Hello,

We build small milling machines and single-axis drive units, and sell them from our catalogue to workshops and technical colleges. For the next series we need an AC servo motor with resolver feedback that drives a ballscrew or belt directly. We expect to build 1,000 a year.

It must give 6.8 Nm continuously at stall on 6.6 A and 20 Nm at peak, and reach 6,000 rpm. Our drive has a 560 V DC link and 20 A peak. Back EMF at top speed may be 530 V peak between lines. Feed must be smooth at low speed. The shaft end carries 500 N across its middle and 150 N along it. Bearings should last 20,000 hours under that load at a mean 2,000 rpm.

The machine side is fixed: IEC 60072 flange FF115 (95 j6 pilot, 3 mm high; four 9 mm holes on a 115 mm circle, M8 screws from behind) and a 19 k6 x 40 mm shaft end with a 6 mm key and an M6 centre thread. Hubs are drawn up against the shaft's shoulder. Our cables plug in from above, on MIL-DTL-5015 shell 20 receptacles, inserts 20-15 for power and 20-29 for signals. The drive feeds a two-pole resolver with 10 V at 4.5 kHz and has a thermistor trip input.

Behind the flange face we have 300 mm, in a channel 130 mm square, with 100 mm above the axis for the receptacles. Mass: 11 kg at most. Coolant splashes the motor, so IP64 with the cables plugged in. Halls range from -20 to 40 °C.

A later version may need a holding brake in the same outline, so please leave room and contacts.

Our motor works will build it. Coils are put in by hand there, and we can't take on permanent moulds for castings.

Regards

**Design reasoning**

The machine fixes the flange, the shaft end and the plugs. That leaves me the 130 mm channel, 300 mm of length, and the question of how much torque fits in them without a fan.

**Torque from a 54 mm bore**

6.8 Nm at 6.6 A means 1.03 Nm/A, so 20 Nm takes 19.4 A with cool magnets, just inside the drive's 20 A. I choose a permanent-magnet rotor. An induction rotor would make heat in the middle of the motor, where it is hardest to remove.

The stator is 96 mm outside, 54 mm in the bore and 84 mm long. The mean shear at the bore is 6.8 / (2π × 0.027² × 0.084) = 18 kPa, which is demanding for a motor that cools only through its skin and flange.

I take six poles. At about 1.4 mWb a pole, the 7.1 mm yoke carries 0.7 mWb / (7.1 × 84 mm²) = 1.2 T. Four poles would need a yoke of 10.6 mm for the same flux density, taking 3.5 mm from slots that are under 13 mm deep. Eight poles would raise the iron's frequency at top speed from 300 to 400 Hz.

Eighteen slots take nine coils of 40 turns, three in series per phase, in star. At 1,000 rpm the lines see 314 × 120 × 0.0014 × 0.96 × √3 = 88 V peak, or 528 V at 6,000 rpm. The 0.96 is what skew leaves of the voltage.

Skew is for the smooth feed. Twisting the stator stack would do it, but hand-laid coils and straight creased liners want straight slots. So the magnets step instead: four rings, each 5° on from the last, cover one 20° slot pitch. Each ring has its own bonded pack of 42 rotor sheets. Turning alternate packs over, and using two grooves in the shaft, gives all four positions from one sheet.

The 24 magnets are 3 mm NdFeB arcs, glued between 1 mm ribs under a 0.4 mm glass band. At 6,000 rpm a 10 g magnet pulls 0.010 × 628² × 0.0245 = 97 N, which puts only about 11 MPa into the band. The air gap is 0.6 mm.

Both sets of sheets are stamped, 168 of each, since 1,000 motors a year take 336,000. The stator has coated electrical steel; the rotor's flux is steady, so plain DC01 serves there. Rotor bores are broached after bonding, because punched bores scatter too much for a press fit.

**Keeping the stator tight in a hot housing**

The housing could be sand cast in one piece with an end shield. But its fins are 2.6 to 3.6 mm thick with gaps of about 7 mm, and sand doesn't give those reliably. I use a 6063-T6 extrusion, sawn to 157 mm and bored, between two end castings. Four corner bars take the M5 screws from both ends.

The stator is shrunk in, with the housing at 170 °C, up to a shoulder. Nominal interference is 0.18 mm. Aluminium outgrows steel by about 0.0011 mm per degree on this diameter, so 0.06 mm remains at 130 °C. Tolerances spread the cold fit from 0.11 to 0.25 mm, and I return to both ends of that below.

**Shaft, bearings and hub**

The shaft is C45, turned and ground, with the seal's track hardened. A 6204 at the front locates it both ways, against shoulders and circlips. A 6203 at the rear slides in its bore under a wave spring of 180 N, so heat can lengthen the housing without loading the bearings.

Bearing centres are 189 mm apart, and the 500 N acts 39 mm ahead of the front one, which therefore carries 500 × 228 / 189 = 603 N. The rear carries 103 N. Bending at the circlip groove is 500 × 32 mm / 673 mm³ = 24 MPa before the notch is counted. Even four times that, 96 MPa, is well under the 250 MPa or so that C45 endures in rotating bending. At 20 Nm the key presses on the hub with 2,105 N / (26 × 2.5 mm²) = 32 MPa.

The shaft's shoulder is under 0.5 mm high, so a hub with a larger chamfer in its bore wouldn't stop on it. A ring of tempered 42CrMo4 with a sharp-edged bore, 28 mm outside and 2 mm thick, therefore stands between shoulder and hub. The shoulder is set back by the same 2 mm, so the shaft end keeps its 40 mm. With 9 kN from the M6 screw, ring and shoulder meet at 9,000 N / 21 mm² = 430 MPa, which the ring and the hardened track bear. Adhesive holds the ring until a hub does.

The lip seal and the recess floor lie 2.5 mm behind the flange face, so the ring and a hub drawn home turn clear of them.

**Castings, plugs and resolver**

Without permanent moulds, the front shield, rear casting and cover are sand cast in A356 and machined at the fits. The front shield's neck has flats beside the mounting holes. Between flange and shield screws there are 31 mm, enough for an M8 x 25 hexagon screw at 30.3 mm over its head, but not for a longer one.

The receptacles could sit on the housing, but there they would have only fins to seal on, and the end turns beneath leave no room for wiring. They stand on a pad on the rear casting instead, over its wiring space. The frameless two-pole resolver, made for 10 V at 4.5 kHz, sits in the same chamber, under three cleats that let it turn to electrical zero.

Phase leads of 1.5 mm² and the thermistor leads pass the bearing wall through separate grommets. Every lead has a loop, so a receptacle lifts to take its crimped pins. One thermistor in each phase trips the drive at 130 °C. PET film lines the slots and parts the phases in the end turns.

Bearings, seals, resolver, magnets, receptacles and fasteners are bought.

**Putting a magnetised rotor in**

The wound, varnished stator goes into the hot housing first. The rotor, already in the front shield, is then led in between centres, since its magnets would otherwise pull it against the bore. Rear casting, resolver, receptacles and cover follow. For service, four M4 screws and two pry notches open the cover, which uncovers the resolver and the wiring.

**What holds and what I still doubt**

The model that follows keeps the full 6,000 rpm; a lower top speed needs the buyer's word.

- Length behind the flange: 270 mm, met.
- Width: 113.8 mm over the rating plate's pins, met.
- Height above the axis: 90.3 mm, met.
- Mass: estimated at 9.3 kg, so met, to be confirmed on the scales.
- Flange, shaft end and receptacles: as asked, met; the hub stops on the ring.
- 6.8 Nm continuous: missed on 6.6 A with hot magnets, which lose about 0.11 % per degree: 80 degrees leave 0.94 Nm/A, so it takes 7.2 A. The heating is to be tested. 120 turns of about 0.31 m make 1.2 Ω hot, so the copper gives off 3 × 6.6² × 1.2 = 157 W at stall, and 187 W at 7.2 A. The skin's 0.13 m², fins aside, sheds about 80 W at 100 °C in a 40 °C hall, so what fins and flange add must be worked out before release.
- 20 Nm peak: the current suffices at 19.4 A with cool magnets, but hot ones need 21.3 A, a miss; saturation is to be tested.
- 6,000 rpm and 530 V: not met by every motor; the speed is to be tested. The sum gives 528 V, and magnets 1 % stronger would pass the limit. Only 32 V of the link is then left to drive current, so there is little torque at top speed. Magnets scatter by more than 1 %, yet 1.03 Nm/A alone means 1.03 × 628 × √(2/3) = 528 V. So I ask the buyer before release: may the top speed come down, to below 5,500 rpm? About 44 turns a coil would then keep 1.03 Nm/A hot. More than 6.6 A would gain 3 % at most, since 20 Nm from 20 A needs 1.0 Nm/A.
- Shaft loads: met for strength. A 150 N push inward can just equal the spring at its weakest, 150 N; the circlips then hold the shaft.
- Bearing life: with 150 N outward thrust and 180 N of spring, the front bearing's equivalent load is about 900 N. (12,700 / 900)³ million turns is 23,000 hours at 2,000 rpm, so fatigue life is met, but thinly: with the spring at its strongest, 200 N, it is about 21,000 hours. Grease life is to be tested.
- Smooth feed: to be tested.
- IP64: three O-rings, two gaskets and a lip seal close every joint; to be tested.
- Brake: about 80 mm diameter by 27 mm is free in the neck, and three power pins are spare. Whether a strong enough brake fits is open. Its leads have no way past the stator yet: the housing's shoulder must be grooved at one of the sheets' notches.
- -20 to 40 °C: to be tested, because of the stator fit. The loosest fit would be used up with stack and housing both near 123 °C; I rely on the stack running hotter than the housing. The tightest puts an estimated 157 MPa into the housing at -20 °C, close to the alloy's yield. The sheets' ±0.05 mm band drives both ends and must be narrowed.

Two more weak spots are materials. PET is a 130 °C insulation, and it also keeps the windings' voltage off the frame. Each run up to a 150 °C trip would cost it life, so the thermistors trip at 130 °C; the heat run must show that 6.8 Nm stays below that. The NBR receptacle gaskets want a rear casting below about 100 °C, which the heat run must show.

design.py (build123d, millimetres) builds the pieces and their assembly, and ends with product, the parts list, where each made piece names the folder of its shop programs. Its other words: bodies: what moves as one, the first standing still; joins: how the copies of a body hold; joints: a tree, each at 0 in the pose drawn; flexible: thin and springy; cables: drawn only; order: each copy with the way it comes from, and how far; show: about six seconds of the product at work; stands: false if it is held, hung or bolted down; mounted: what a wall, door or bench holds; part_of: the larger machine; in_place: wound, tied or threaded where it sits; carries: the load of its use; yearly: how many are made in a year; spec: the ratings, loads, sizes and flows of such a product; drives: what moves each axis; tools: tool points with their payload; tolerances: datums, sizes and fits that matter, by piece. Part 1 of 2:

FILE: design.py
"""Hauser a six-pole brushless AC servo motor with a resolver, 6.8 Nm at 6.6 A."""

import math

from build123d import *


# Pieces have z along the shaft, toward the rear, and y up. A size named _AT is a station behind the flange face, except SHELL_AT, a height above the axis.
BODY, CORNERS = 112, 136  # across the sides, and across the rounded corners
AXIS_HEIGHT = BODY / 2
DRAFT, CORE_DRAFT = 1, 2
CAST_FILLET = 3
LEAD_IN, EDGE = 0.5, 0.3
TAP_DRILL = {3: 2.5, 4: 3.3, 5: 4.2, 6: 5}
CLEARANCE = {3: 3.4, 4: 4.5, 5: 5.5}
POINT_ANGLE = 140
WASHER = {4: (4.3, 9, 0.8), 5: (5.3, 10, 1)}  # ISO 7089: bore, outside, thickness
LOCK_WASHER = {3: (3.1, 5.6, 1), 4: (4.1, 7, 1.2), 5: (5.1, 8.8, 1.6)}  # DIN 7980, pressed flat and without their slit

# Mounting face: IEC 60072 flange FF115, pilot 95 j6
FLANGE, FLANGE_T = 105, 7.5
PILOT_D, PILOT_H, RECESS_D = 95, 3, 50
SEAL_AT = 2.5  # the recess's floor and the seal lie so far behind the flange face, so that the stop ring and a hub drawn home turn clear of them
MOUNT_CIRCLE, MOUNT_HOLE = 115, 9

# Neck and rear plate of the front shield
SEAM_AT, PLATE_AT, PLATE_T, PLATE_BLEND = 25, 43, 8, 8
NECK_FRONT, NECK_SEAM, NECK_REAR = (96, 92), (98, 93), (101, 95)  # diameter, and across the flats that clear the mounting bolts
SEAM_STEP = 0.3
RIB_T, RIB_FRONT, RIB_REAR = 4, 51.5, 55.5
NECK_FILLET, RIB_FILLET = 2.5, 1.2
NECK_ROOM_D, NECK_FLOOR_AT = 82, 9
HUB_D, HUB_END_AT = 59, 31

# Lip seal DIN 3760 and ball bearings: bore, outside, width
SEAL, SEAL_PRESS = (20, 35, 7), 0.15
SEAL_STOP_AT = SEAL_AT + SEAL[2]
GARTER_D, GARTER_T, GARTER_Z = 25, 1.5, 1.5  # the spring round the seal's lip
FRONT_BEARING, FRONT_RING_D, FRONT_BEARING_AT = (20, 47, 14), 28.6, 12  # 6204
REAR_BEARING, REAR_RING_D = (17, 40, 12), 24.4  # 6203
FRONT_SHOULDER_AT = FRONT_BEARING_AT + FRONT_BEARING[2]
FRONT_SEAT = FRONT_BEARING[1] - 0.02  # N7, since aluminium grows away from the ring
SEAL_STOP_D, BEARING_STOP_D, BEARING_RELIEF = 31, 41, 1
BORE_CLIP = (49.5, 1.85, 1.75)  # DIN 472 groove diameter, groove width and ring thickness
SHAFT_CLIP = (19, 1.3, 1.2)  # DIN 471, likewise
BORE_CLIP_FORM, SHAFT_CLIP_FORM = (-4.4, -6.4, 8), (2.6, 4, 2)  # back, lugs and gap

# Finned housing
HOUSING_AT, HOUSING_L = PLATE_AT + PLATE_T, 157
TUBE_D = 110
FINS = ((15, 2.6), (25, 3.6), (35, 2.8))  # distance from the middle of a side, thickness
FIN_TIP, FIN_ROOT, BAR_ROOT = 1, 1.2, 2
BAR_W, BAR_D = 11, 135  # corner bars that take the shields' screws
DIE_LINE = 0.4
FRONT_CIRCLE = 124  # hexagon screws of the front shield
REAR_CIRCLE, REAR_SINK = 121, (9, 5.5)  # socket screws of the rear casting, under the cover
FRONT_REGISTER, REAR_REGISTER, SPIGOT_L = 94, 98, 7
FRONT_SLIP, REAR_SLIP = 0.04, 0.1  # clearance of the spigots
REGISTER_L, REGISTER_LEAD = SPIGOT_L + 1, 1.2
CORD, GLAND_DEPTH, GLAND_W, GLAND_FROM = 2, 1.55, 2.7, 2  # O-ring and its groove

# Rating plate
LABEL_AT, LABEL_L, LABEL_W, LABEL_T, LABEL_CORNER, LABEL_HOLE = 59, 79, 56, 0.5, 1, 2.3
PIN_D, PIN_L, PIN_HOLE, PIN_PITCH = 2, 4, 4.5, (72, 2 * FINS[1][0])

# Rear casting and cover
REAR_AT, REAR_L = HOUSING_AT + HOUSING_L, 52
COVER_AT, COVER_T = REAR_AT + REAR_L, 10
PAD_TOP, PAD_L, PAD_W, PAD_Z, PAD_SLOPE = 68, 79, 39, 23, (22, 26)  # slopes of its ends and of its long sides
WALL_Z, WALL_T = 1, 6  # bearing wall
ROOM, ROOM_CORNERS, ROOM_END = 100, 108, 42  # resolver chamber
POCKET_W, POCKET_TOP = 70, 55  # wiring space under the pad
SPIGOT_BORE, REAR_HUB_D = 88, 51
REAR_BEARING_Z, REAR_LEAD = -6, 1
WAVE, WAVE_TURNS, WAVES = (33, 39, 0.5), 5, 4.5  # preload spring: bore, outside, strip; waves a turn
WAVE_GAP, WAVE_FREE, WAVE_FORCE, WAVE_PRESS, WAVE_STOP_D = 4, 6.8, 180, 0.3, 32
REAR_SEAT, WAVE_FLOOR = REAR_BEARING[1] + 0.02, REAR_BEARING_Z + REAR_BEARING[2] + WAVE_GAP  # the outer ring slides
SEAT_Z, SEAT_DEPTH, SEAT_RING_D, LUG_D = 12, 4, 61, 14  # resolver seat
SEAT_TOP = SEAT_Z + SEAT_DEPTH
CLEAT_CIRCLE, CLEAT_ANGLES, CLEAT_D, CLEAT_T = 62, (30, 150, 270), 13, 2.5
HEEL_D, LUG_TOP = 71, SEAT_TOP - 0.5  # the lugs are turned down inside the cleats' heels
EARTH_R, EARTH_ANGLE, EARTH_LUG_T, EARTH_LUG_L = CLEAT_CIRCLE / 2, -30, 0.8, 13
GROMMET_R, GROMMET_ANGLES = 36, (60, 210)  # one for the phases, one for the thermistors
GROMMET_BORE, GROMMET_HOLE, GROMMET_D, GROMMET_WEB, GROMMET_SPOT = 7, 10, 14, 3, 15
GROMMET_Z = WALL_Z + (WALL_T - GROMMET_WEB) / 2
COVER_WALL, COVER_SCREWS, COVER_SINK = 5, (97, 65), (8, 4.5)
PRY_D, PRY_DEPTH, PRY_GAP = 20, 4, 2  # notches for a screwdriver in the cover's seat, underneath and behind the pad
CORNER_TAP, COVER_TAP, PAD_TAP, CLEAT_TAP, EARTH_TAP = (5, 15, 18), (4, 12, 15), (3, 7, 9), (3, 7, 9), (4, 8, 10.5)  # thread, its depth, drilled depth

# Receptacles: MIL-DTL-5015 shell 20, thread 1 1/4-18 UNEF
SOCKET_PITCH, SOCKET_HOLE = 39, 29
SHELL_FLANGE, SHELL_FLANGE_T, SHELL_HOLES, SHELL_CORNER = 38.1, 3, 29.4, 4
SHELL_D, SHELL_BORE, SHELL_TOP, SHELL_THREAD = 31.75, 28, 21.5, 25.4 / 18
SHELL_TAIL_D, SHELL_TAIL, INSERT_D, INSERT_TOP, CUP_END = 28.6, 9, 25, 6, -15
POWER_PINS = [(0, 0), *((7.1, 60 * k) for k in range(6))]  # insert 20-15: radius, angle
SIGNAL_PINS = [(0, 0), *((4.6, 72 * k + 18) for k in range(5)), *((9, 360 / 11 * k + 90) for k in range(11))]  # insert 20-29
POWER_PIN, SIGNAL_PIN = (2.4, 18.5, 3.8), (1.6, 14.5, 2.6)  # diameter, tip, crimp barrel
GASKET_T, GASKET_FITTED, GASKET_HOLE = 1, 0.8, 3.2
SHELL_AT = PAD_TOP + GASKET_FITTED

# Stator, all of it
STACK_AT, SHEET_T, SHEETS = 87, 0.5, 168  # a sheet's thickness includes its insulating coat
STACK_L = SHEETS * SHEET_T
STATOR_D, STATOR_BORE = 96, 54
SHRINK = 0.18  # shrunk in at 170 C; 0.06 is left with the frame at 130 C, which holds 800 N m, and the housing bears 120 MPa at -20 C
SLOTS, TOOTH_W, SLOT_MOUTH, SLOT_TOP, SLOT_FLOOR = 18, 5, 2.2, 28.2, 41
SLOT_PITCH = 360 / SLOTS
NOTCH_ANGLES, NOTCH_W, NOTCH_FLOOR, NOTCH_CORNER = (60, 180, 300), 4, 46, 0.3  # they clock the sheets for stacking, and the stator in its gripper
FILM_T, FILM_BEND, CUFF = 0.25, 0.4, 3
SLOT_CORNER = FILM_BEND + FILM_T  # it takes the liner's crease
LINER_TOP = SLOT_TOP + 0.2  # the liner runs up under the tooth tips
WEDGE_T, WEDGE_DEPTH = 0.5, 4  # a channel whose legs lap the liner on the inside
COIL_TOP, COIL_SPAN, COIL_LEG = SLOT_TOP + WEDGE_T, 3 * SLOT_PITCH, 8.4
KNEE_TO, KNEE_FILM_W = 7.5, 9.5  # so far beyond the stack a coil's leg has reached its tier; width of the film that covers it there
TIER_IN, TIER_T, TIER_FROM, TIER_TO = 28.8, 5.2, 11, 24  # end turns: inner radius, thickness of a tier, start and end beyond the stack
TIER = {phase: TIER_IN + k * (TIER_T + FILM_T) for k, phase in enumerate("WVU")}
OVERHANG = 3  # the barriers stand so far proud of the copper at both edges
BARRIER_FROM, BARRIER_W = TIER_FROM - OVERHANG, TIER_TO - TIER_FROM + 2 * OVERHANG
COIL_ANGLES = {"U": (40, 160, 280), "V": (80, 200, 320), "W": (120, 240, 360)}
LACE_D, BARRIER_ARC, BARRIER_ANGLES = 1, 359, (200, 240, 280)
SENSOR_D, SENSOR_L, SENSOR_FROM = 3, 10, TIER_FROM + 2  # a sleeved bead, buried along the wires over a coil's leg
SPLICE_D, SPLICE_L, SPLICE_ANGLE = 4, 10, 8
SLEEVE_D = 1.8  # over the coils' two strands, from coil to coil and on to the splice

# Rotor, all of it
POLES, MAGNET_RINGS, MAGNET_ARC, MAGNET_T, GLUE_LINE = 6, 4, 50, 3, 0.05
CORE_D, CORE_BORE, CORE_PRESS, BAND_T = 46, 25, 0.06, 0.4
SHEET_PRESS = 0.04  # more than the broached bore scatters; the sheets have a tab and bear less strain than the plates that hold them
SHEET_BORE = CORE_BORE + CORE_PRESS - SHEET_PRESS
POLE_RIB_H, POLE_RIB_ARC, POLE_RIB_CORNER = 1, 360 / POLES - MAGNET_ARC - 0.6, 0.25  # ribs between the poles locate the magnets
# Each ring of magnets has its own bonded pack of sheets, skewed on the last against cogging. The poles stand half a step off the sheets' tab,
# every second pack lies face down, and the last two run in a second groove of the shaft.
SKEW, PACK = SLOT_PITCH / MAGNET_RINGS, SHEETS // MAGNET_RINGS
TAB_W, TAB_FLOOR, TAB_PLAY, TAB_TURNS = 5, 11, 0.1, (0, 180 + 2 * SKEW)
BALANCER_D, BALANCER_T = 52, 4
ROTOR_D = CORE_D + 2 * MAGNET_T

# Shaft end: IEC 60072, 19 k6 x 40, keyway DIN 6885, centre hole DIN 332 D M6
END_D, END_L, END_CHAMFER = 19, 40, 0.8
KEY_W, KEY_L, KEYWAY_DEPTH, KEYWAY_L = 6, 32, 3.5, 36
KEY_ANGLE = 260
END_TAP, END_SINK = (6, 16, 21), 8
JOURNAL_FIT, KEY_FIT = 0.01, 0.02  # k5 and N9
SHOULDER_EDGE = 0.1  # only just broken, which leaves the stop ring the shoulder's face
STOP_RING = (END_D + 0.05, 28, 2)  # bore, outside, thickness: sharp-edged, and thick enough not to dish under a hub with a chamfered bore
TRACK_D, TRACK_END = SEAL[0] - 0.05, FRONT_BEARING_AT - 1  # the seal's track, h11 and hardened: the bearing passes without scoring it
ABUTMENT_D, ABUTMENT_L, COLLAR_D, SHANK_D = 26, 8, 29, 21.5
COLLAR_AT, SHANK_AT = STACK_AT - BALANCER_T, STACK_AT + STACK_L + BALANCER_T + 1
REAR_BEARING_AT = REAR_AT + REAR_BEARING_Z
TAIL_TAP, TAIL_SINK, CLAMP_GAP = (5, 12, 15), 6.5, 0.5

# Frameless resolver, size 21, all of it
RESOLVER_D, RESOLVER_L, RESOLVER_BORE, RESOLVER_GAP_D = 52.4, 26, 12.7, 33
RESOLVER_AT = REAR_AT + SEAT_Z
SPACER_AT, SPACER_D, SPACER_BORE = REAR_BEARING_AT + REAR_BEARING[2], 22, RESOLVER_BORE + 0.1
END_WASHER_D, END_WASHER_T = 18, 3
TAIL_AT, TAIL_END = SPACER_AT - CLAMP_GAP, RESOLVER_AT + RESOLVER_L - CLAMP_GAP

# Each lead has a loop, so that a receptacle lifts 30 mm to take its contacts and the resolver turns for its zero
LOOP_AT, LOOP_R, RISER_Y = COVER_AT - 2, 40, 46

ON_BASE = (Align.CENTER, Align.CENTER, Align.MIN)
UNDER_TOP = (Align.CENTER, Align.CENTER, Align.MAX)
FORWARD = Rot(180, 0, 0)
PAD_PLANE = Plane(origin=(0, PAD_TOP, PAD_Z), x_dir=(1, 0, 0), z_dir=(0, 1, 0))
LABEL_PLANE = Plane(origin=(-BODY / 2, 0, LABEL_AT + LABEL_L / 2 - HOUSING_AT), x_dir=(0, 0, 1), z_dir=(-1, 0, 0))


def polar(radius, angle, z=0):
    return Vector(radius * math.cos(math.radians(angle)), radius * math.sin(math.radians(angle)), z)


def slope(angle):
    return math.tan(math.radians(angle))


def square(across, corners):
    """A square whose corners are turned off to a circle."""
    with BuildSketch() as sketch:
        Rectangle(across, across)
        Circle(corners / 2, mode=Mode.INTERSECT)
    return sketch.sketch


def turned(*points):
    """A half section to revolve about z, from (diameter, z) or (diameter, z, corner radius)."""
    with BuildSketch() as sketch:
        Polygon(*[(p[0] / 2, p[1]) for p in points], align=None)
        for d, z, radius in (p for p in points if len(p) > 2):
            fillet(sketch.vertices().sort_by_distance((d / 2, z, 0))[0], radius)
    return Plane.XZ * sketch.sketch


def tapped(size, depth, drilled):
    """The half section of a blind tapped hole under z = 0."""
    core = TAP_DRILL[size]
    return turned((0, 0), (size, 0), (size, -depth), (core, -depth), (core, -drilled), (0, -drilled - core / 2 / slope(POINT_ANGLE / 2)))


def tapped_hole(tap):
    with BuildPart() as hole:
        revolve(tapped(*tap), Axis.Z)
    return hole.part


def spigot(register, slip, root, way):
    """The outline of a spigot with its O-ring groove, from its root to its tip; way is +1 or -1 along z."""
    d, groove = register - slip, register - 2 * GLAND_DEPTH
    steps = [(d, 0), (d, GLAND_FROM), (groove, GLAND_FROM), (groove, GLAND_FROM + GLAND_W), (d, GLAND_FROM + GLAND_W), (d, SPIGOT_L - LEAD_IN), (d - 2 * LEAD_IN, SPIGOT_L)]
    return [(across, root + way * along) for across, along in steps]


def neck_section(diameter, flats):
    with BuildSketch() as sketch:
        Circle(diameter / 2)
        Rectangle(flats, flats, rotation=45, mode=Mode.INTERSECT)
        fillet(sketch.vertices(), 2 * CAST_FILLET)
    return sketch.sketch


def rib_section(root, tip):
    """A rib with a round tip, whose foot flares into the neck."""
    half = [(root - 2.5, RIB_T / 2 + 5), (root + 0.8, RIB_T / 2), (tip, RIB_T / 2)]
    with BuildSketch() as sketch:
        Polygon(*[(x, -y) for x, y in half], *reversed(half), align=None)
        fillet(sketch.vertices().group_by(Axis.X)[1], NECK_FILLET)
        fillet(sketch.vertices().group_by(Axis.X)[-1], RIB_FILLET)
    return sketch.sketch


def neck_room(end, hub_end):
    """The cored hollow of the front shield, from its mouth to the face of the bearing hub."""
    lean = 2 * slope(CORE_DRAFT)
    return [(NECK_ROOM_D + lean * (end - HOUSING_AT - SPIGOT_L), end), (NECK_ROOM_D - lean * (HOUSING_AT + SPIGOT_L - NECK_FLOOR_AT), NECK_FLOOR_AT, CAST_FILLET),
            (HUB_D + lean * (HUB_END_AT - NECK_FLOOR_AT), NECK_FLOOR_AT, CAST_FILLET), (HUB_D - lean * (hub_end - HUB_END_AT), hub_end)]


def plate_section():
    with BuildSketch() as sketch:
        add(square(BODY, CORNERS))
        fillet(sketch.vertices(), PLATE_BLEND)
    return sketch.sketch


def front_shield_body():
    """Flange, ribbed neck and rear plate, solid."""
    with BuildPart() as body:
        extrude(square(FLANGE, CORNERS), FLANGE_T)
        extrude(Plane.XY.offset(PLATE_AT) * plate_section(), PLATE_T)
        loft([Plane.XY.offset(FLANGE_T) * neck_section(*NECK_FRONT), Plane.XY.offset(SEAM_AT) * neck_section(*NECK_SEAM)], ruled=True)
        loft([Plane.XY.offset(SEAM_AT) * neck_section(*(size + 2 * SEAM_STEP for size in NECK_SEAM)), Plane.XY.offset(PLATE_AT) * neck_section(*NECK_REAR)], ruled=True)
        roots = [face.inner_wires()[0] for face in body.faces().filter_by(Plane.XY) if face.inner_wires() and abs(face.center().Z - SEAM_AT) > 1]
        fillet([edge for wire in roots for edge in wire.edges()], NECK_FILLET)
        with BuildPart(mode=Mode.PRIVATE) as rib:
            loft([Plane.XY.offset(FLANGE_T) * rib_section(NECK_FRONT[0] / 2, RIB_FRONT), Plane.XY.offset(PLATE_AT) * rib_section(NECK_REAR[0] / 2, RIB_REAR)], ruled=True)
        with PolarLocations(0, 4):
            add(rib.part)
    return body.part


def make_front_shield():
    seat, groove_end = FRONT_SEAT, FRONT_SHOULDER_AT + BORE_CLIP[1]
    with BuildPart() as shield:
        add(front_shield_body())
        revolve(turned((RECESS_D, 0), (RECESS_D, LEAD_IN - PILOT_H), (RECESS_D + 2 * LEAD_IN, -PILOT_H), (PILOT_D - 2 * LEAD_IN, -PILOT_H), (PILOT_D, LEAD_IN - PILOT_H), (PILOT_D, 0)), Axis.Z)
        revolve(turned((0, HOUSING_AT), *spigot(FRONT_REGISTER, FRONT_SLIP, HOUSING_AT, 1), (0, HOUSING_AT + SPIGOT_L)), Axis.Z)
        revolve(turned(*neck_room(HOUSING_AT + SPIGOT_L, HUB_END_AT),
                       (seat + 2 * LEAD_IN, HUB_END_AT), (seat, HUB_END_AT - LEAD_IN), (seat, groove_end), (BORE_CLIP[0], groove_end), (BORE_CLIP[0], FRONT_SHOULDER_AT),
                       (seat, FRONT_SHOULDER_AT), (seat, FRONT_BEARING_AT), (BEARING_STOP_D, FRONT_BEARING_AT), (BEARING_STOP_D, FRONT_BEARING_AT - BEARING_RELIEF),
                       (SEAL_STOP_D, FRONT_BEARING_AT - BEARING_RELIEF), (SEAL_STOP_D, SEAL_STOP_AT), (SEAL[1], SEAL_STOP_AT), (SEAL[1], SEAL_AT + 2 * LEAD_IN),
                       (SEAL[1] + 2 * LEAD_IN, SEAL_AT), (RECESS_D, SEAL_AT), (RECESS_D, 0), (0, 0), (0, HOUSING_AT + SPIGOT_L)), Axis.Z, mode=Mode.SUBTRACT)
        with PolarLocations(MOUNT_CIRCLE / 2, 4, 45):
            Cylinder(MOUNT_HOLE / 2, FLANGE_T, align=ON_BASE, mode=Mode.SUBTRACT)
        with Locations((0, 0, PLATE_AT)), PolarLocations(FRONT_CIRCLE / 2, 4, 45):
            Cylinder(CLEARANCE[CORNER_TAP[0]] / 2, PLATE_T, align=ON_BASE, mode=Mode.SUBTRACT)
    return shield.part


def housing_section():
    """The extrusion's outside: a tube with six fins a side and four corner bars."""
    with BuildSketch() as section:
        Rectangle(CORNERS, BAR_W, rotation=45)
        Rectangle(CORNERS, BAR_W, rotation=-45)
        Circle(BAR_D / 2, mode=Mode.INTERSECT)
        Circle(TUBE_D / 2)
        for offset, thickness in FINS:
            with PolarLocations(offset, 4):
                Rectangle(thickness, BODY)
        corners = [(v, math.hypot(v.X, v.Y)) for v in section.vertices() if abs(v.Y) > 1]
        tips = [v for v, r in corners if max(abs(v.X), abs(v.Y)) > BODY / 2 - 0.01 or r > BAR_D / 2 - 0.01]
        roots = [v for v, r in corners if r < TUBE_D / 2 + 0.01]
        crotches = [v for v, r in corners if v not in tips + roots]
        for group, radius in ((tips, FIN_TIP), (roots, FIN_ROOT), (crotches, BAR_ROOT)):
            fillet([section.vertices().sort_by_distance(v)[0] for v in group], radius)
        with PolarLocations(TUBE_D / 2, 4):
            Circle(DIE_LINE, mode=Mode.SUBTRACT)
    return section.sketch


def housing_bore():
    """The turned inside from the rear end to the front: register, stator seat, shoulder, front register."""
    shoulder, step = STACK_AT - HOUSING_AT, HOUSING_L - REGISTER_L
    return [(REAR_REGISTER + 2 * LEAD_IN, HOUSING_L), (REAR_REGISTER, HOUSING_L - REGISTER_LEAD), (REAR_REGISTER, step), (STATOR_D, step - 2),
            (STATOR_D, shoulder), (FRONT_REGISTER, shoulder), (FRONT_REGISTER, REGISTER_LEAD), (FRONT_REGISTER + 2 * LEAD_IN, 0)]


def make_housing():
    with BuildPart() as housing:
        extrude(housing_section(), HOUSING_L)
        revolve(turned((0, HOUSING_L), *housing_bore(), (0, 0)), Axis.Z, mode=Mode.SUBTRACT)
        for end, circle in ((FORWARD, FRONT_CIRCLE), (Pos(0, 0, HOUSING_L), REAR_CIRCLE)):
            with Locations(end), PolarLocations(circle / 2, 4, 45):
                add(tapped_hole(CORNER_TAP), mode=Mode.SUBTRACT)
        with Locations(LABEL_PLANE), GridLocations(*PIN_PITCH, 2, 2):
            Cylinder(PIN_D / 2, PIN_HOLE, align=UNDER_TOP, mode=Mode.SUBTRACT)
    return housing.part


def rear_body(top=PAD_TOP):
    """The rear casting's outside with its connector pad, solid."""
    foot = BODY / 2 - 12
    with BuildPart() as body:
        for level in (foot, top):
            half, deep = PAD_L / 2 + (PAD_TOP - level) * slope(PAD_SLOPE[0]), PAD_W / 2 + (PAD_TOP - level) * slope(PAD_SLOPE[1])
            lean = deep * slope(DRAFT + 0.2)
            with BuildSketch(PAD_PLANE.offset(level - PAD_TOP)) as section:
                Polygon((lean - half, -deep), (half - lean, -deep), (half + lean, deep), (-half - lean, deep), align=None)
                fillet(section.vertices(), CAST_FILLET)
        loft(ruled=True)
        split(bisect_by=Plane.XY)
        split(bisect_by=Plane.XY.offset(REAR_L), keep=Keep.BOTTOM)
        extrude(square(BODY, CORNERS), REAR_L, taper=DRAFT)
        heel = body.edges().sort_by_distance((0, BODY / 2, PAD_Z + PAD_W / 2 + (PAD_TOP - BODY / 2) * slope(PAD_SLOPE[1])))[0]
        with BuildSketch(Plane.YZ) as cove:  # behind the pad
            with Locations((heel.center().Y - 0.02, heel.center().Z - 0.02)):
                Polygon((0, 0), polar(2.5, 90 + DRAFT), (-1, -1), polar(2.5, -PAD_SLOPE[1]), align=None)
            fillet(cove.vertices().sort_by_distance((heel.center().Y, heel.center().Z, 0))[0], CAST_FILLET)
        extrude(amount=math.floor(heel.length / 2), both=True)
    return body.part


def rear_room(top=SEAT_TOP):
    """The cored chamber, less the ring and lugs that carry the resolver and the earth screw."""
    floor = WALL_Z + WALL_T
    with BuildPart() as room:
        with BuildSketch(Plane.XY.offset(floor)) as section:
            add(square(ROOM, ROOM_CORNERS))
            Rectangle(POCKET_W, POCKET_TOP, align=(Align.CENTER, Align.MIN))
            fillet(section.vertices(), 2 * CAST_FILLET)
        extrude(amount=ROOM_END - floor)
        fillet(room.edges().filter_by(Plane.XY), CAST_FILLET)
        with BuildSketch(Plane.XY.offset(floor)) as ring:
            Circle(SEAT_RING_D / 2)
            with Locations(*[polar(CLEAT_CIRCLE / 2, angle) for angle in CLEAT_ANGLES], polar(EARTH_R, EARTH_ANGLE)):
                Circle(LUG_D / 2 + 0.5)
            fillet(ring.vertices(), CAST_FILLET)
        extrude(amount=top - floor, taper=CORE_DRAFT, mode=Mode.SUBTRACT)
        fillet(room.faces().filter_by(Plane.XY).sort_by(Axis.Z)[0].inner_wires()[0].edges(), CAST_FILLET - 1)
    return room.part


def rear_recess(end):
    """The cast hollow between the rear casting's spigot and its bearing hub."""
    lean = 2 * slope(CORE_DRAFT)
    return [(SPIGOT_BORE - lean * (end + SPIGOT_L), end), (SPIGOT_BORE - lean * (WALL_Z + SPIGOT_L), WALL_Z, CAST_FILLET),
            (REAR_HUB_D + lean * (WALL_Z + SPIGOT_L), WALL_Z, CAST_FILLET), (REAR_HUB_D + lean * (end + SPIGOT_L), end)]


def make_rear_casting():
    grommets = [polar(GROMMET_R, angle, GROMMET_Z) for angle in GROMMET_ANGLES]
    with BuildPart() as casting:
        add(rear_body())
        revolve(turned((0, 0), *spigot(REAR_REGISTER, REAR_SLIP, 0, -1), (0, -SPIGOT_L)), Axis.Z)
        revolve(turned(*rear_recess(-SPIGOT_L)), Axis.Z, mode=Mode.SUBTRACT)
        add(rear_room(), mode=Mode.SUBTRACT)
        revolve(turned((0, -SPIGOT_L), (REAR_SEAT + 2 * REAR_LEAD, -SPIGOT_L), (REAR_SEAT, REAR_LEAD - SPIGOT_L), (REAR_SEAT, WAVE_FLOOR), (WAVE_STOP_D, WAVE_FLOOR), (WAVE_STOP_D, SEAT_Z),
                       (RESOLVER_D, SEAT_Z), (RESOLVER_D, LUG_TOP - LEAD_IN), (RESOLVER_D + 2 * LEAD_IN, LUG_TOP), (HEEL_D, LUG_TOP), (HEEL_D, SEAT_TOP), (0, SEAT_TOP)), Axis.Z, mode=Mode.SUBTRACT)
        revolve(turned((0, ROOM_END - CAST_FILLET), (REAR_REGISTER, ROOM_END - CAST_FILLET), (REAR_REGISTER, REAR_L - REGISTER_LEAD),
                       (REAR_REGISTER + 2 * LEAD_IN, REAR_L), (0, REAR_L)), Axis.Z, mode=Mode.SUBTRACT)
        with Locations(PAD_PLANE), GridLocations(SOCKET_PITCH, 0, 2, 1):
            Cylinder(SOCKET_HOLE / 2, PAD_TOP - POCKET_TOP + 1, align=UNDER_TOP, mode=Mode.SUBTRACT)
            with GridLocations(SHELL_HOLES, SHELL_HOLES, 2, 2):
                add(tapped_hole(PAD_TAP), mode=Mode.SUBTRACT)
        with Locations((0, 0, REAR_L)), PolarLocations(REAR_CIRCLE / 2, 4, 45):
            CounterBoreHole(CLEARANCE[CORNER_TAP[0]] / 2, REAR_SINK[0] / 2, REAR_SINK[1], REAR_L)
        with Locations((0, 0, REAR_L)), GridLocations(*COVER_SCREWS, 2, 2):
            add(tapped_hole(COVER_TAP), mode=Mode.SUBTRACT)
        with Locations(*[polar(CLEAT_CIRCLE / 2, angle, LUG_TOP) for angle in CLEAT_ANGLES]):
            add(tapped_hole(CLEAT_TAP), mode=Mode.SUBTRACT)
        with Locations(polar(EARTH_R, EARTH_ANGLE, LUG_TOP)):
            add(tapped_hole(EARTH_TAP), mode=Mode.SUBTRACT)
        with Locations(*grommets):
            Cylinder(GROMMET_HOLE / 2, GROMMET_WEB, align=ON_BASE, mode=Mode.SUBTRACT)
            Cylinder(GROMMET_SPOT / 2, GROMMET_Z + SPIGOT_L, align=UNDER_TOP, mode=Mode.SUBTRACT)
        with Locations(*grommets), Locations((0, 0, GROMMET_WEB)):
            Cylinder(GROMMET_SPOT / 2, SEAT_TOP, align=ON_BASE, mode=Mode.SUBTRACT)
    return casting.part


def cover_section():
    """It continues the rear casting's outline."""
    taper = 2 * REAR_L * slope(DRAFT)
    return square(BODY - taper, CORNERS - taper)


def cover_recess(end):
    lean, floor = 2 * slope(CORE_DRAFT), COVER_T - COVER_WALL
    return [(0, end), (SPIGOT_BORE - lean * (end + SPIGOT_L), end), (SPIGOT_BORE - lean * (floor + SPIGOT_L), floor, CAST_FILLET), (0, floor)]


def make_cover():
    with BuildPart() as cover:
        extrude(cover_section(), COVER_T)
        with PolarLocations(cover_section().bounding_box().max.Y - PRY_DEPTH + PRY_D / 2, 2, 90):
            Cylinder(PRY_D / 2, PRY_GAP, align=ON_BASE, mode=Mode.SUBTRACT)
        revolve(turned((0, 0), *spigot(REAR_REGISTER, REAR_SLIP, 0, -1), (0, -SPIGOT_L)), Axis.Z)
        revolve(turned(*cover_recess(-SPIGOT_L)), Axis.Z, mode=Mode.SUBTRACT)
        with Locations((0, 0, COVER_T)), GridLocations(*COVER_SCREWS, 2, 2):
            CounterBoreHole(CLEARANCE[COVER_TAP[0]] / 2, COVER_SINK[0] / 2, COVER_SINK[1])
    return cover.part


def shaft_steps():
    """Diameter, start and end of each step of the shaft, and the lead-in at its free end."""
    return [(END_D, -END_L, STOP_RING[2], END_CHAMFER), (TRACK_D, STOP_RING[2], TRACK_END, SHOULDER_EDGE), (FRONT_BEARING[0] + JOURNAL_FIT, TRACK_END, FRONT_SHOULDER_AT, EDGE),
            (ABUTMENT_D, FRONT_SHOULDER_AT, FRONT_SHOULDER_AT + ABUTMENT_L, EDGE),
            (COLLAR_D, FRONT_SHOULDER_AT + ABUTMENT_L, COLLAR_AT, 1), (CORE_BORE + CORE_PRESS, COLLAR_AT, SHANK_AT, -LEAD_IN), (SHANK_D, SHANK_AT, REAR_BEARING_AT, -EDGE),
            (REAR_BEARING[0] + JOURNAL_FIT, REAR_BEARING_AT, TAIL_AT, -LEAD_IN), (RESOLVER_BORE - 0.03, TAIL_AT, TAIL_END, -LEAD_IN)]


def shaft_outline():
    points = []
    for d, start, end, lead in shaft_steps():
        points += [(d - 2 * lead, start), (d, start + lead), (d, end)] if lead > 0 else [(d, start), (d, end + lead), (d + 2 * lead, end)]
    return points


def make_shaft():
    with BuildPart() as shaft:
        revolve(turned((0, -END_L), *shaft_outline(), (0, TAIL_END)), Axis.Z)
        with BuildSketch(Plane.XZ):
            with Locations((SHAFT_CLIP[0] / 2, FRONT_BEARING_AT)):
                Rectangle(2, SHAFT_CLIP[1], align=(Align.MIN, Align.MAX))
        revolve(axis=Axis.Z, mode=Mode.SUBTRACT)
        for end, tap, sink in ((Location((0, 0, -END_L), (180, 0, 0)), END_TAP, END_SINK), (Location((0, 0, TAIL_END)), TAIL_TAP, TAIL_SINK)):
            with Locations(end):
                add(tapped_hole(tap), mode=Mode.SUBTRACT)
                Cone(0, sink / 2, sink / 2 / slope(30), align=UNDER_TOP, mode=Mode.SUBTRACT)
        with BuildSketch(Plane.YZ.offset(END_D / 2 - KEYWAY_DEPTH)):
            with Locations((0, -END_L)):
                SlotOverall(2 * KEYWAY_L, KEY_W, rotation=90)
        extrude(amount=KEYWAY_DEPTH, mode=Mode.SUBTRACT)
        for turn in TAB_TURNS:  # grooves that drive and clock the rotor sheets
            with BuildSketch(Plane.YZ.rotated((0, 0, turn)).offset(-TAB_FLOOR)):
                with Locations((0, SHANK_AT)):
                    SlotOverall(2 * (SHANK_AT - STACK_AT) + TAB_W, TAB_W, rotation=90)
            extrude(amount=-CORE_BORE, mode=Mode.SUBTRACT)
    return shaft.part


def slot_half_width(radial, inset=0):
    """Half a slot's width between parallel teeth, so far from the axis."""
    return radial * slope(SLOT_PITCH / 2) - (TOOTH_W / 2 + inset) / math.cos(math.radians(SLOT_PITCH / 2))


def trapezoid(inner, outer, inner_half, outer_half, radius):
    with BuildSketch() as sketch:
        Polygon((inner, -inner_half), (outer, -outer_half), (outer, outer_half), (inner, inner_half), align=None)
        fillet(sketch.vertices().group_by(Axis.X)[-1], radius)
    return sketch.sketch


def slot_section(top, inset=0, crown=0):
    """A slot from top to its floor; crown rounds the corners at the top."""
    floor = SLOT_FLOOR - inset
    with BuildSketch() as sketch:
        add(trapezoid(top, floor, slot_half_width(top, inset), slot_half_width(floor, inset), FILM_BEND if inset else SLOT_CORNER))
        if crown:
            fillet(sketch.vertices().group_by(Axis.X)[0], crown)
    return sketch.sketch


def make_stator_sheet():
    with BuildPart() as sheet:
        with BuildSketch():
            Circle((STATOR_D + SHRINK) / 2)
            Circle(STATOR_BORE / 2, mode=Mode.SUBTRACT)
            with PolarLocations(0, SLOTS, SLOT_PITCH / 2):
                add(slot_section(SLOT_TOP), mode=Mode.SUBTRACT)
            with PolarLocations(SLOT_TOP, SLOTS, SLOT_PITCH / 2):
                Rectangle(4, SLOT_MOUTH, mode=Mode.SUBTRACT)
            with PolarLocations(NOTCH_FLOOR, len(NOTCH_ANGLES), NOTCH_ANGLES[0]):
                RectangleRounded(NOTCH_W, NOTCH_W, NOTCH_CORNER, align=(Align.MIN, Align.CENTER), mode=Mode.SUBTRACT)
        extrude(amount=SHEET_T)
    return sheet.part


def make_slot_liner():
    with BuildPart() as liner:
        with BuildSketch():
            add(slot_section(LINER_TOP))
            add(slot_section(SLOT_TOP, FILM_T), mode=Mode.SUBTRACT)
        extrude(amount=STACK_L + 2 * CUFF)
    return liner.part


def copper_section():
    """What liner and wedge leave of a slot."""
    with BuildSketch() as sketch:
        add(slot_section(COIL_TOP, FILM_T + WEDGE_T, FILM_BEND))
        add(slot_section(SLOT_TOP + WEDGE_DEPTH, FILM_T))
    return sketch.sketch


def make_slot_wedge():
    with BuildPart() as wedge:
        with BuildSketch():
            add(slot_section(SLOT_TOP, FILM_T, FILM_BEND + WEDGE_T))
            add(copper_section(), mode=Mode.SUBTRACT)
        extrude(amount=STACK_L + 2 * CUFF)
    return wedge.part


def tier_reach(phase):
    """Half the angle that a coil's end turn covers."""
    return COIL_SPAN / 2 + math.degrees(math.atan(COIL_LEG / 2 / TIER[phase])) + 0.1


def tier_middle(phase):
    return TIER[phase] + TIER_T / 2


def make_coil(phase):
    """Forty turns of two 0.71 mm strands, as one solid bundle about the middle of the stack"""
    inner, half, reach = TIER[phase], STACK_L / 2, tier_reach(phase)
    leg = slot_section(COIL_TOP, FILM_T)
    knee = trapezoid(inner + FILM_T, inner + TIER_T - 0.4, COIL_LEG / 2, COIL_LEG / 2, 1)
    with BuildPart() as coil:
        with BuildSketch(Plane.XZ.rotated((0, 0, -reach))):
            with Locations((inner, half + TIER_FROM)):
                Rectangle(TIER_T, TIER_TO - TIER_FROM, align=(Align.MIN, Align.MIN))
        revolve(axis=Axis.Z, revolution_arc=2 * reach)
        fillet(coil.edges().filter_by(GeomType.LINE).group_by(Axis.Z)[-1], 9)
        for side in (-1, 1):
            slot = Rot(0, 0, side * COIL_SPAN / 2)
            extrude(slot * Pos(0, 0, half + KNEE_TO) * knee, TIER_FROM - KNEE_TO, dir=(0, 0, 1))
            loft([slot * Pos(0, 0, half + CUFF) * leg, slot * Pos(0, 0, half + KNEE_TO) * knee], ruled=True)
            extrude(slot * copper_section(), half + CUFF, dir=(0, 0, 1))
        mirror(about=Plane.XY)
    return coil.part


def make_sensed_coil(phase):
    """The middle coil of a phase, whose strands part round a thermistor."""
    with BuildPart() as coil:
        add(make_coil(phase))
        with Locations(polar(tier_middle(phase), COIL_SPAN / 2, STACK_L / 2 + SENSOR_FROM)):
            Cylinder(SENSOR_D / 2 + GLUE_LINE / 2, TIER_TO - SENSOR_FROM, align=ON_BASE, mode=Mode.SUBTRACT)
    return coil.part


def make_barrier(phase):
    """A strip of film rolled round the end turns of that phase."""
    with BuildPart() as barrier:
        with BuildSketch(Plane.XZ.rotated((0, 0, 180 - BARRIER_ARC / 2))):
            with Locations((TIER[phase] + TIER_T, 0)):
                Rectangle(FILM_T, BARRIER_W, align=(Align.MIN, Align.MIN))
        revolve(axis=Axis.Z, revolution_arc=BARRIER_ARC)
    return barrier.part


def make_inner_barrier():
    return make_barrier("W")


def make_outer_barrier():
    return make_barrier("V")


def make_earth_barrier():
    return make_barrier("U")


def knee_line(phase):
    """The inner face of a coil's leg from the cuff to its end turn, as (radius, height beyond the stack)."""
    return (COIL_TOP, CUFF), (TIER[phase] + FILM_T, KNEE_TO), (TIER[phase] + FILM_T, TIER_FROM)


def make_knee_barrier(phase):
    """Film over a leg of that phase where it passes under the others: it starts at the cuff and laps the rolled barrier."""
    with BuildPart() as barrier:
        with BuildSketch(Plane.XZ):
            with BuildLine():
                FilletPolyline(*knee_line(phase), radius=FILM_BEND + FILM_T)
                offset(amount=FILM_T, side=Side.LEFT)
            make_face()
        extrude(amount=KNEE_FILM_W / 2, both=True)
    return barrier.part


def make_inner_knee_barrier():
    return make_knee_barrier("V")


def make_outer_knee_barrier():
    return make_knee_barrier("U")


def make_lacing():
    """A tie round end turns and barriers; the films' edges, which it bends over, are left upright"""
    across, high = TIER["U"] + TIER_T + FILM_T - TIER_IN + LACE_D, BARRIER_W + LACE_D
    with BuildPart() as lacing:
        with BuildSketch(Plane.XZ):
            with Locations((TIER_IN - LACE_D / 2 + across / 2, 0)):
                RectangleRounded(across + LACE_D, high + LACE_D, 1.1 * LACE_D)
                Rectangle(across - LACE_D, high - LACE_D, mode=Mode.SUBTRACT)
        extrude(amount=LACE_D / 2, both=True)
    return lacing.part


def rotor_outline():
    """The core's circle with a rib between each two poles."""
    reach, between = CORE_D / 2 + POLE_RIB_H, 180 / POLES + SKEW / 2
    with BuildSketch() as outline:
        with PolarLocations(0, POLES, between):
            Polygon(*[polar(radius, side * POLE_RIB_ARC / 2) for radius, side in ((CORE_BORE / 2, -1), (CORE_D, -1), (CORE_D, 1), (CORE_BORE / 2, 1))], align=None)
        Circle(reach, mode=Mode.INTERSECT)
        Circle(CORE_D / 2)
        fillet([corner for edge in outline.edges().filter_by(GeomType.LINE) for corner in edge.vertices()], POLE_RIB_CORNER)
    return outline.sketch


def make_rotor_sheet():
    with BuildPart() as sheet:
        with BuildSketch():
            add(rotor_outline())
            Circle(SHEET_BORE / 2, mode=Mode.SUBTRACT)
            with Locations((-TAB_FLOOR - TAB_PLAY, 0)):
                Rectangle(3, TAB_W - TAB_PLAY, align=(Align.MAX, Align.CENTER))
        extrude(amount=SHEET_T)
    return sheet.part


def make_magnet():
    with BuildPart() as magnet:
        with BuildSketch(Plane.XZ.rotated((0, 0, -MAGNET_ARC / 2))):
            with Locations((CORE_D / 2 + GLUE_LINE, GLUE_LINE)):
                Rectangle(MAGNET_T - GLUE_LINE, STACK_L / MAGNET_RINGS - 2 * GLUE_LINE, align=(Align.MIN, Align.MIN))
        revolve(axis=Axis.Z, revolution_arc=MAGNET_ARC)
        chamfer(magnet.edges().filter_by(Axis.Z).group_by(Axis.X)[0], EDGE)
    return magnet.part


def make_ring(bore, outside, width, edge=0):
    """A plain ring on z = 0, with all its edges broken so far."""
    with BuildPart() as ring:
        with BuildSketch():
            Circle(outside / 2)
            Circle(bore / 2, mode=Mode.SUBTRACT)
        extrude(amount=width)
        if edge:
            chamfer(ring.edges().filter_by(GeomType.CIRCLE), edge)
    return ring.part


def make_balancing_plate():
    return make_ring(CORE_BORE, BALANCER_D, BALANCER_T, LEAD_IN)


def make_resolver_spacer():
    return make_ring(SPACER_BORE, SPACER_D, RESOLVER_AT - SPACER_AT, EDGE)


def make_end_washer():
    return make_ring(CLEARANCE[TAIL_TAP[0]], END_WASHER_D, END_WASHER_T, EDGE)


def make_stop_ring():
    """A hub is drawn up against it, since the shaft's own shoulder is too low for a chamfered bore."""
    return make_ring(*STOP_RING)


def make_cleat():
    """A strap clamp: its heel stands on the lug and its toe on the resolver's flange, so half of its screw's 1 kN reaches the flange."""
    return make_ring(CLEARANCE[CLEAT_TAP[0]], CLEAT_D, CLEAT_T)


def make_rating_plate():
    with BuildPart() as plate:
        with BuildSketch():
            RectangleRounded(LABEL_L, LABEL_W, LABEL_CORNER)
            with GridLocations(*PIN_PITCH, 2, 2):
                Circle(LABEL_HOLE / 2, mode=Mode.SUBTRACT)
        extrude(amount=LABEL_T)
    return plate.part


def make_gasket():
    with BuildPart() as gasket:
        with BuildSketch():
            RectangleRounded(SHELL_FLANGE, SHELL_FLANGE, SHELL_CORNER)
            Circle(SOCKET_HOLE / 2, mode=Mode.SUBTRACT)
            with GridLocations(SHELL_HOLES, SHELL_HOLES, 2, 2):
                Circle(GASKET_HOLE / 2, mode=Mode.SUBTRACT)
        extrude(amount=GASKET_T)
    return gasket.part


# Bought parts


def make_bearing_ring(size, ring_d, outer):
    """The inner ring with its raceway, or the outer ring with the balls and both shields."""
    bore, outside, width = size
    ball, pitch, shield = 0.29 * (outside - bore), (bore + outside) / 2, outside - (ring_d - bore)
    with BuildPart() as ring:
        add(make_ring(ring_d + 0.6, outside, width, 0.3) if outer else make_ring(bore, ring_d, width, 0.3))
        with Locations((0, 0, width / 2)):
            Torus(pitch / 2, ball / 2 + (0 if outer else 0.05), mode=Mode.ADD if outer else Mode.SUBTRACT)
        if outer:
            with Locations((0, 0, 0), (0, 0, width)):
                Cylinder(shield / 2, 0.8, mode=Mode.SUBTRACT)
    return ring.part


def insert_collar():
    """The bead and the lug that hold an insert in its shell."""
    with BuildPart() as collar:
        Cylinder(INSERT_D / 2 + 0.8, 2)
        with Locations((0, INSERT_D / 2, 2)):
            Box(3, 1.6, 3)
    return collar.part


def make_shell():
    root, first, turns = SHELL_D - 0.5, SHELL_FLANGE_T + 3, 10  # the thread as shallow rings
    thread = [(SHELL_D if k % 2 else root, first + k * SHELL_THREAD / 2, 0.8) for k in range(2 * turns + 1)]
    with BuildPart() as shell:
        with BuildSketch():
            RectangleRounded(SHELL_FLANGE, SHELL_FLANGE, SHELL_CORNER)
            Circle(INSERT_D / 2, mode=Mode.SUBTRACT)
            with GridLocations(SHELL_HOLES, SHELL_HOLES, 2, 2):
                Circle(1.6, mode=Mode.SUBTRACT)
        extrude(amount=SHELL_FLANGE_T)
        revolve(turned((INSERT_D, -SHELL_TAIL), (SHELL_TAIL_D - 2 * LEAD_IN, -SHELL_TAIL), (SHELL_TAIL_D, LEAD_IN - SHELL_TAIL), (SHELL_TAIL_D, SHELL_FLANGE_T), (SHELL_D, SHELL_FLANGE_T),
                       (SHELL_D, first - SHELL_THREAD / 2, 0.8), *thread, (root, SHELL_TOP, 0.8), (SHELL_BORE, SHELL_TOP), (SHELL_BORE, INSERT_TOP), (INSERT_D, INSERT_TOP)), Axis.Z)
        with Locations((0, 0, -SHELL_TAIL / 2)):
            add(insert_collar(), mode=Mode.SUBTRACT)
        with Locations((0, SHELL_BORE / 2, INSERT_TOP)):
            Box(2, 1.6, SHELL_TOP - INSERT_TOP - 2, align=ON_BASE)  # polarising key
    return shell.part


def make_insert(pins, pin):
    with BuildPart() as insert:
        with BuildSketch(Plane.XY.offset(-SHELL_TAIL)):
            Circle(INSERT_D / 2)
        extrude(amount=SHELL_TAIL + INSERT_TOP)
        with Locations((0, 0, -SHELL_TAIL / 2)):
            add(insert_collar())
        with Locations(*[polar(*spot) for spot in pins]):
            Hole(pin[0] / 2)
    return insert.part


def make_contact(diameter, tip, cup):
    with BuildPart() as contact:
        revolve(turned((0, CUP_END), (cup, CUP_END), (cup, -SHELL_TAIL), (diameter, -SHELL_TAIL), (diameter, tip, 0.4 * diameter), (0, tip)), Axis.Z)
    return contact.part


def make_garter_spring():
    """Its close coils are a plain ring"""
    with BuildPart() as spring:
        with Locations((0, 0, GARTER_Z)):
            Torus(GARTER_D / 2, GARTER_T / 2)
    return spring.part


def make_lip_seal():
    bore, outside, width = SEAL
    with BuildPart() as seal:
        revolve(turned((outside - 0.6, 0), (outside + SEAL_PRESS, 0.5), (outside + SEAL_PRESS, width - 1), (outside - 0.6, width), (bore + 0.8, width), (bore + 0.8, width - 1), (bore + 2.6, width - 2.2), (bore - 0.2, 2), (bore + 1.6, 0.4),
                       (bore + 4, 0.4), (bore + 5.6, 2.6), (bore + 5.6, width - 2), (outside - 4.4, width - 2), (outside - 4.4, 0)), Axis.Z)
        add(make_garter_spring(), mode=Mode.SUBTRACT)
    return seal.part


def make_o_ring(register):
    with BuildPart() as ring:
        Torus((register - GLAND_DEPTH) / 2, CORD / 2)
    return ring.part


def make_circlip(groove, thickness, back, lug, gap):
    """back and lug: the radial depth opposite the gap and at the eyes, negative in a bore."""
    r, eye = groove / 2, groove / 2 + lug / 2
    with BuildPart() as clip:
        with BuildSketch():
            with Locations((0, -back / 4)):
                free = Circle(r + 0.75 * back, mode=Mode.PRIVATE)
            seat = Circle(r, mode=Mode.PRIVATE)
            add(free if back > 0 else seat)
            add(seat if back > 0 else free, mode=Mode.SUBTRACT)
            eyes = [polar(eye + math.copysign(0.1, lug), 90 + side * math.degrees((gap + abs(lug)) / 2 / eye)) for side in (-1, 1)]
            with Locations(*eyes):
                Circle(abs(lug) / 2)
                Circle(1, mode=Mode.SUBTRACT)
            Rectangle(gap + 0.6, groove, align=(Align.CENTER, Align.MIN), mode=Mode.SUBTRACT)
        extrude(amount=thickness)
    return clip.part


def make_wave_washer():
    """A strip coiled crest to crest, as fitted and a little into its seats. It works at 1000 MPa and 64 N/mm,
    so over tolerances and heat it keeps 150 to 200 N, which at its weakest just equals the shaft's rated thrust."""
    bore, outside, strip = WAVE
    height, turn, steps = WAVE_GAP + WAVE_PRESS, round(2 * WAVES), 4

    def trough(k):
        return 0 if k < turn else height / WAVE_TURNS * (k / turn - 0.5)

    def crest(k):
        return height - strip if k + turn > WAVE_TURNS * turn else max(trough(k + turn) - strip - 0.05, 0)

    peaks = [crest(k) if k % 2 else trough(k) for k in range(WAVE_TURNS * turn + 1)]
    line = [(360 * (k + j / steps) / turn, a + (b - a) * (1 - math.cos(math.pi * j / steps)) / 2) for k, (a, b) in enumerate(zip(peaks, peaks[1:])) for j in range(steps)]
    with BuildPart() as washer:
        rims = [Edge.make_spline([polar(d / 2, angle, z) for angle, z in line], parameters=[angle for angle, _ in line]) for d in (bore, outside)]
        add(Solid.extrude(Face.make_surface_from_curves(*rims), (0, 0, strip)))
    return washer.part


def make_resolver_stator():
    d, bore, neck = RESOLVER_D - 0.03, RESOLVER_GAP_D, RESOLVER_D - 5
    with BuildPart() as stator:
        revolve(turned((d - 6, 0), (d - 0.6, 0), (d, 0.3), (d, SEAT_DEPTH), (neck, SEAT_DEPTH), (neck, SEAT_DEPTH + 3), (d, SEAT_DEPTH + 3), (d, RESOLVER_L), (d - 4, RESOLVER_L),
                       (d - 4, RESOLVER_L - 1.5), (bore, RESOLVER_L - 1.5), (bore, 1), (d - 6, 1)), Axis.Z)
    return stator.part

def make_resolver_rotor():
    d, hub = RESOLVER_GAP_D - 0.6, END_WASHER_D
    with BuildPart() as rotor:
        revolve(turned((RESOLVER_BORE, 0), (hub, 0), (hub, 1.5), (d, 1.5), (d, 9), (d - 5, 9), (d - 5, 14), (d, 14), (d, RESOLVER_L - 2), (hub, RESOLVER_L - 2),
                       (hub, RESOLVER_L), (RESOLVER_BORE, RESOLVER_L)), Axis.Z)
    return rotor.part


def make_grommet():
    web, lip = GROMMET_WEB / 2, GROMMET_WEB / 2 + 1.5
    with BuildPart() as grommet:
        revolve(turned((GROMMET_BORE, -lip, 0.6), (GROMMET_D, -lip, 1), (GROMMET_D, -web), (GROMMET_HOLE, -web), (GROMMET_HOLE, web), (GROMMET_D, web), (GROMMET_D, lip, 1), (GROMMET_BORE, lip, 0.6)), Axis.Z)
    return grommet.part


def make_earth_lug():
    with BuildPart() as lug:
        with BuildSketch():
            Circle(4)
            Rectangle(3, EARTH_LUG_L - 1, align=(Align.CENTER, Align.MIN))
            Circle(2.15, mode=Mode.SUBTRACT)
        extrude(amount=EARTH_LUG_T)
        with BuildSketch(Plane.XZ.offset(-EARTH_LUG_L)):
            with Locations((0, 2)):
                Circle(1.9)
        extrude(amount=6)
    return lug.part


def make_bead(diameter, length):
    with BuildPart() as bead:
        Cylinder(diameter / 2, length)
        fillet(bead.edges().filter_by(GeomType.CIRCLE), diameter / 4)
    return bead.part


def make_key():
    with BuildPart() as key:
        with BuildSketch(Plane.YZ):
            SlotOverall(KEY_L, KEY_W + KEY_FIT, rotation=90)
        extrude(amount=KEY_W)
        chamfer(key.edges().group_by(Axis.X)[-1], 0.3)
    return key.part


def make_drive_pin():
    """Its three swaged ridges, which give as it is driven, are a plain interference"""
    with BuildPart() as pin:
        revolve(turned((0, -PIN_L), (PIN_D - 0.4, -PIN_L), (PIN_D + 0.01, 0.6 - PIN_L), (PIN_D + 0.01, 0), (3.7, 0), (3.7, 1.3, 1.2), (0, 1.3)), Axis.Z)
    return pin.part


def make_screw(size, length, head):
    """head: "hexagon" (ISO 4017), "socket" (ISO 4762) or "slot" (ISO 1207)."""
    across, high, drive = {("hexagon", 5): (8, 3.5, 0), ("socket", 3): (5.5, 3, 2.5), ("socket", 4): (7, 4, 3), ("socket", 5): (8.5, 5, 4), ("slot", 3): (5.5, 2, 0.8)}[head, size]
    with BuildPart() as screw:
        outside = across / math.cos(math.radians(30)) if head == "hexagon" else across
        revolve(turned((0, -length), (0.76 * size, -length), (size, 0.12 * size - length), (size, 0), (outside, 0), (outside, high - 0.4), (outside - (1.3 if head == "hexagon" else 0.8), high), (0, high)), Axis.Z)
        with BuildSketch(Plane.XY.offset(high)):
            if head == "slot":
                Rectangle(across, drive)
            else:
                RegularPolygon((drive or across) / 2, 6, major_radius=False)
        if head == "hexagon":
            extrude(amount=-high - length, mode=Mode.INTERSECT)
        else:
            extrude(amount=-high / 2, mode=Mode.SUBTRACT)
    return screw.part


# Places
MOTOR = Pos(0, 0, AXIS_HEIGHT) * Plane.YZ.location
STACK_END, STACK_MIDDLE = STACK_AT + STACK_L, STACK_AT + STACK_L / 2
SLOT_ANGLES = [SLOT_PITCH * (k + 0.5) for k in range(SLOTS)]
TIER_MIDDLES = (STACK_AT - (TIER_FROM + TIER_TO) / 2, STACK_END + (TIER_FROM + TIER_TO) / 2)
DIAGONALS = (45, 135, 225, 315)
MAGNETS = [(STACK_AT + ring * PACK * SHEET_T, KEY_ANGLE + pole * 360 / POLES + (ring - 0.5) * SKEW) for ring in range(MAGNET_RINGS) for pole in range(POLES)]
LEG_ANGLES = {phase: [angle + side * COIL_SPAN / 2 for angle in angles for side in (-1, 1)] for phase, angles in COIL_ANGLES.items()}
STACK_FACES = (Pos(0, 0, STACK_AT) * FORWARD, Pos(0, 0, STACK_END))
POWER_SHELL, SIGNAL_SHELL = (Pos(0, GASKET_FITTED, REAR_AT) * PAD_PLANE.location * Pos(side * SOCKET_PITCH / 2, 0, 0) for side in (1, -1))
SHELL_SCREWS = [MOTOR * shell * place for shell in (POWER_SHELL, SIGNAL_SHELL) for place in GridLocations(SHELL_HOLES, SHELL_HOLES, 2, 2)]
LABEL = MOTOR * Pos(0, 0, HOUSING_AT) * LABEL_PLANE.location
SENSOR_ANGLES = {phase: angles[1] + COIL_SPAN / 2 for phase, angles in COIL_ANGLES.items()}
SENSOR_AT = STACK_END + SENSOR_FROM + SENSOR_L / 2
SPLICE_R, SPLICE_AT = TIER["V"] + SPLICE_D / 2, STACK_END + TIER_FROM + SPLICE_L / 2
OVER_LACING = STACK_END + BARRIER_FROM + BARRIER_W + 2 * LACE_D
GROMMET_AT = REAR_AT + WALL_Z + WALL_T / 2
CLEATS_AT, EARTH_AT, END_WASHER_AT = REAR_AT + SEAT_TOP, REAR_AT + LUG_TOP, RESOLVER_AT + RESOLVER_L


def place(station, angle=0, radius=0):
    return MOTOR * Rot(0, 0, angle) * Pos(radius, 0, station)


def in_pack(k):
    """The place of a rotor sheet: its pack decides the shaft's groove, and which way it faces."""
    pack = k // PACK
    face = Pos() if pack % 2 else Pos(0, 0, SHEET_T) * FORWARD
    return place(STACK_AT + k * SHEET_T, KEY_ANGLE + TAB_TURNS[pack // 2]) * face


if __name__ == "__main__":
    stator_sheet, rotor_sheet, magnet, liner, wedge, lacing = make_stator_sheet(), make_rotor_sheet(), make_magnet(), make_slot_liner(), make_slot_wedge(), make_lacing()
    coils, inner_knee, outer_knee = {phase: make_coil(phase) for phase in TIER}, make_inner_knee_barrier(), make_outer_knee_barrier()
    shell, power_pin, signal_pin = make_shell(), make_contact(*POWER_PIN), make_contact(*SIGNAL_PIN)
    assembly = Compound(children=[
        place(0) * make_front_shield(),  # Front shield-1
        place(HOUSING_AT) * make_housing(),  # Housing-1
        place(REAR_AT) * make_rear_casting(),  # Rear casting-1
        place(COVER_AT) * make_cover(),  # Cover-1
        place(0, KEY_ANGLE) * make_shaft(),  # Shaft-1
        place(0) * make_stop_ring(),  # Stop ring-1
        place(KEYWAY_L - KEY_L / 2 - END_L, KEY_ANGLE, END_D / 2 - KEYWAY_DEPTH) * make_key(),  # Key-1
        *[place(STACK_AT + k * SHEET_T) * stator_sheet for k in range(SHEETS)],  # Stator sheet
        *[place(STACK_AT - CUFF, angle) * liner for angle in SLOT_ANGLES],  # Slot liner
        *[place(STACK_AT - CUFF, angle) * wedge for angle in SLOT_ANGLES],  # Slot wedge
        *[place(STACK_MIDDLE, angle) * coils["U"] for angle in COIL_ANGLES["U"][::2]],  # Coil U
        *[place(STACK_MIDDLE, angle) * coils["V"] for angle in COIL_ANGLES["V"][::2]],  # Coil V
        *[place(STACK_MIDDLE, angle) * coils["W"] for angle in COIL_ANGLES["W"][::2]],  # Coil W
        place(STACK_MIDDLE, COIL_ANGLES["U"][1]) * make_sensed_coil("U"),  # Sensed coil U-1
        place(STACK_MIDDLE, COIL_ANGLES["V"][1]) * make_sensed_coil("V"),  # Sensed coil V-1
        place(STACK_MIDDLE, COIL_ANGLES["W"][1]) * make_sensed_coil("W"),  # Sensed coil W-1
        *[place(at - BARRIER_W / 2, BARRIER_ANGLES[0]) * make_inner_barrier() for at in TIER_MIDDLES],  # Inner barrier
        *[place(at - BARRIER_W / 2, BARRIER_ANGLES[1]) * make_outer_barrier() for at in TIER_MIDDLES],  # Outer barrier
        *[place(at - BARRIER_W / 2, BARRIER_ANGLES[2]) * make_earth_barrier() for at in TIER_MIDDLES],  # Earth barrier
        *[place(0, angle) * face * inner_knee for face in STACK_FACES for angle in LEG_ANGLES["V"]],  # Inner knee barrier
        *[place(0, angle) * face * outer_knee for face in STACK_FACES for angle in LEG_ANGLES["U"]],  # Outer knee barrier
        *[place(at, SLOT_PITCH * k) * lacing for at in TIER_MIDDLES for k in range(1, SLOTS, 2)],  # Lacing
        *[place(SENSOR_AT, angle, tier_middle(phase)) * make_bead(SENSOR_D, SENSOR_L) for phase, angle in SENSOR_ANGLES.items()],  # Thermistor
        place(SPLICE_AT, SPLICE_ANGLE, SPLICE_R) * make_bead(SPLICE_D, SPLICE_L),  # Star splice-1
        *[in_pack(k) * rotor_sheet for k in range(SHEETS)],  # Rotor sheet
        *[place(at) * make_balancing_plate() for at in (COLLAR_AT, STACK_END)],  # Balancing plate
        *[place(*spot) * magnet for spot in MAGNETS[0::2]],  # North magnet
        *[place(*spot) * magnet for spot in MAGNETS[1::2]],  # South magnet
        place(STACK_AT) * make_ring(ROTOR_D, ROTOR_D + 2 * BAND_T, STACK_L),  # Rotor band-1
        place(FRONT_BEARING_AT) * make_bearing_ring(FRONT_BEARING, FRONT_RING_D, outer=False),  # Front bearing inner ring-1
        place(FRONT_BEARING_AT) * make_bearing_ring(FRONT_BEARING, FRONT_RING_D, outer=True),  # Front bearing outer ring-1
        place(REAR_BEARING_AT) * make_bearing_ring(REAR_BEARING, REAR_RING_D, outer=False),  # Rear bearing inner ring-1
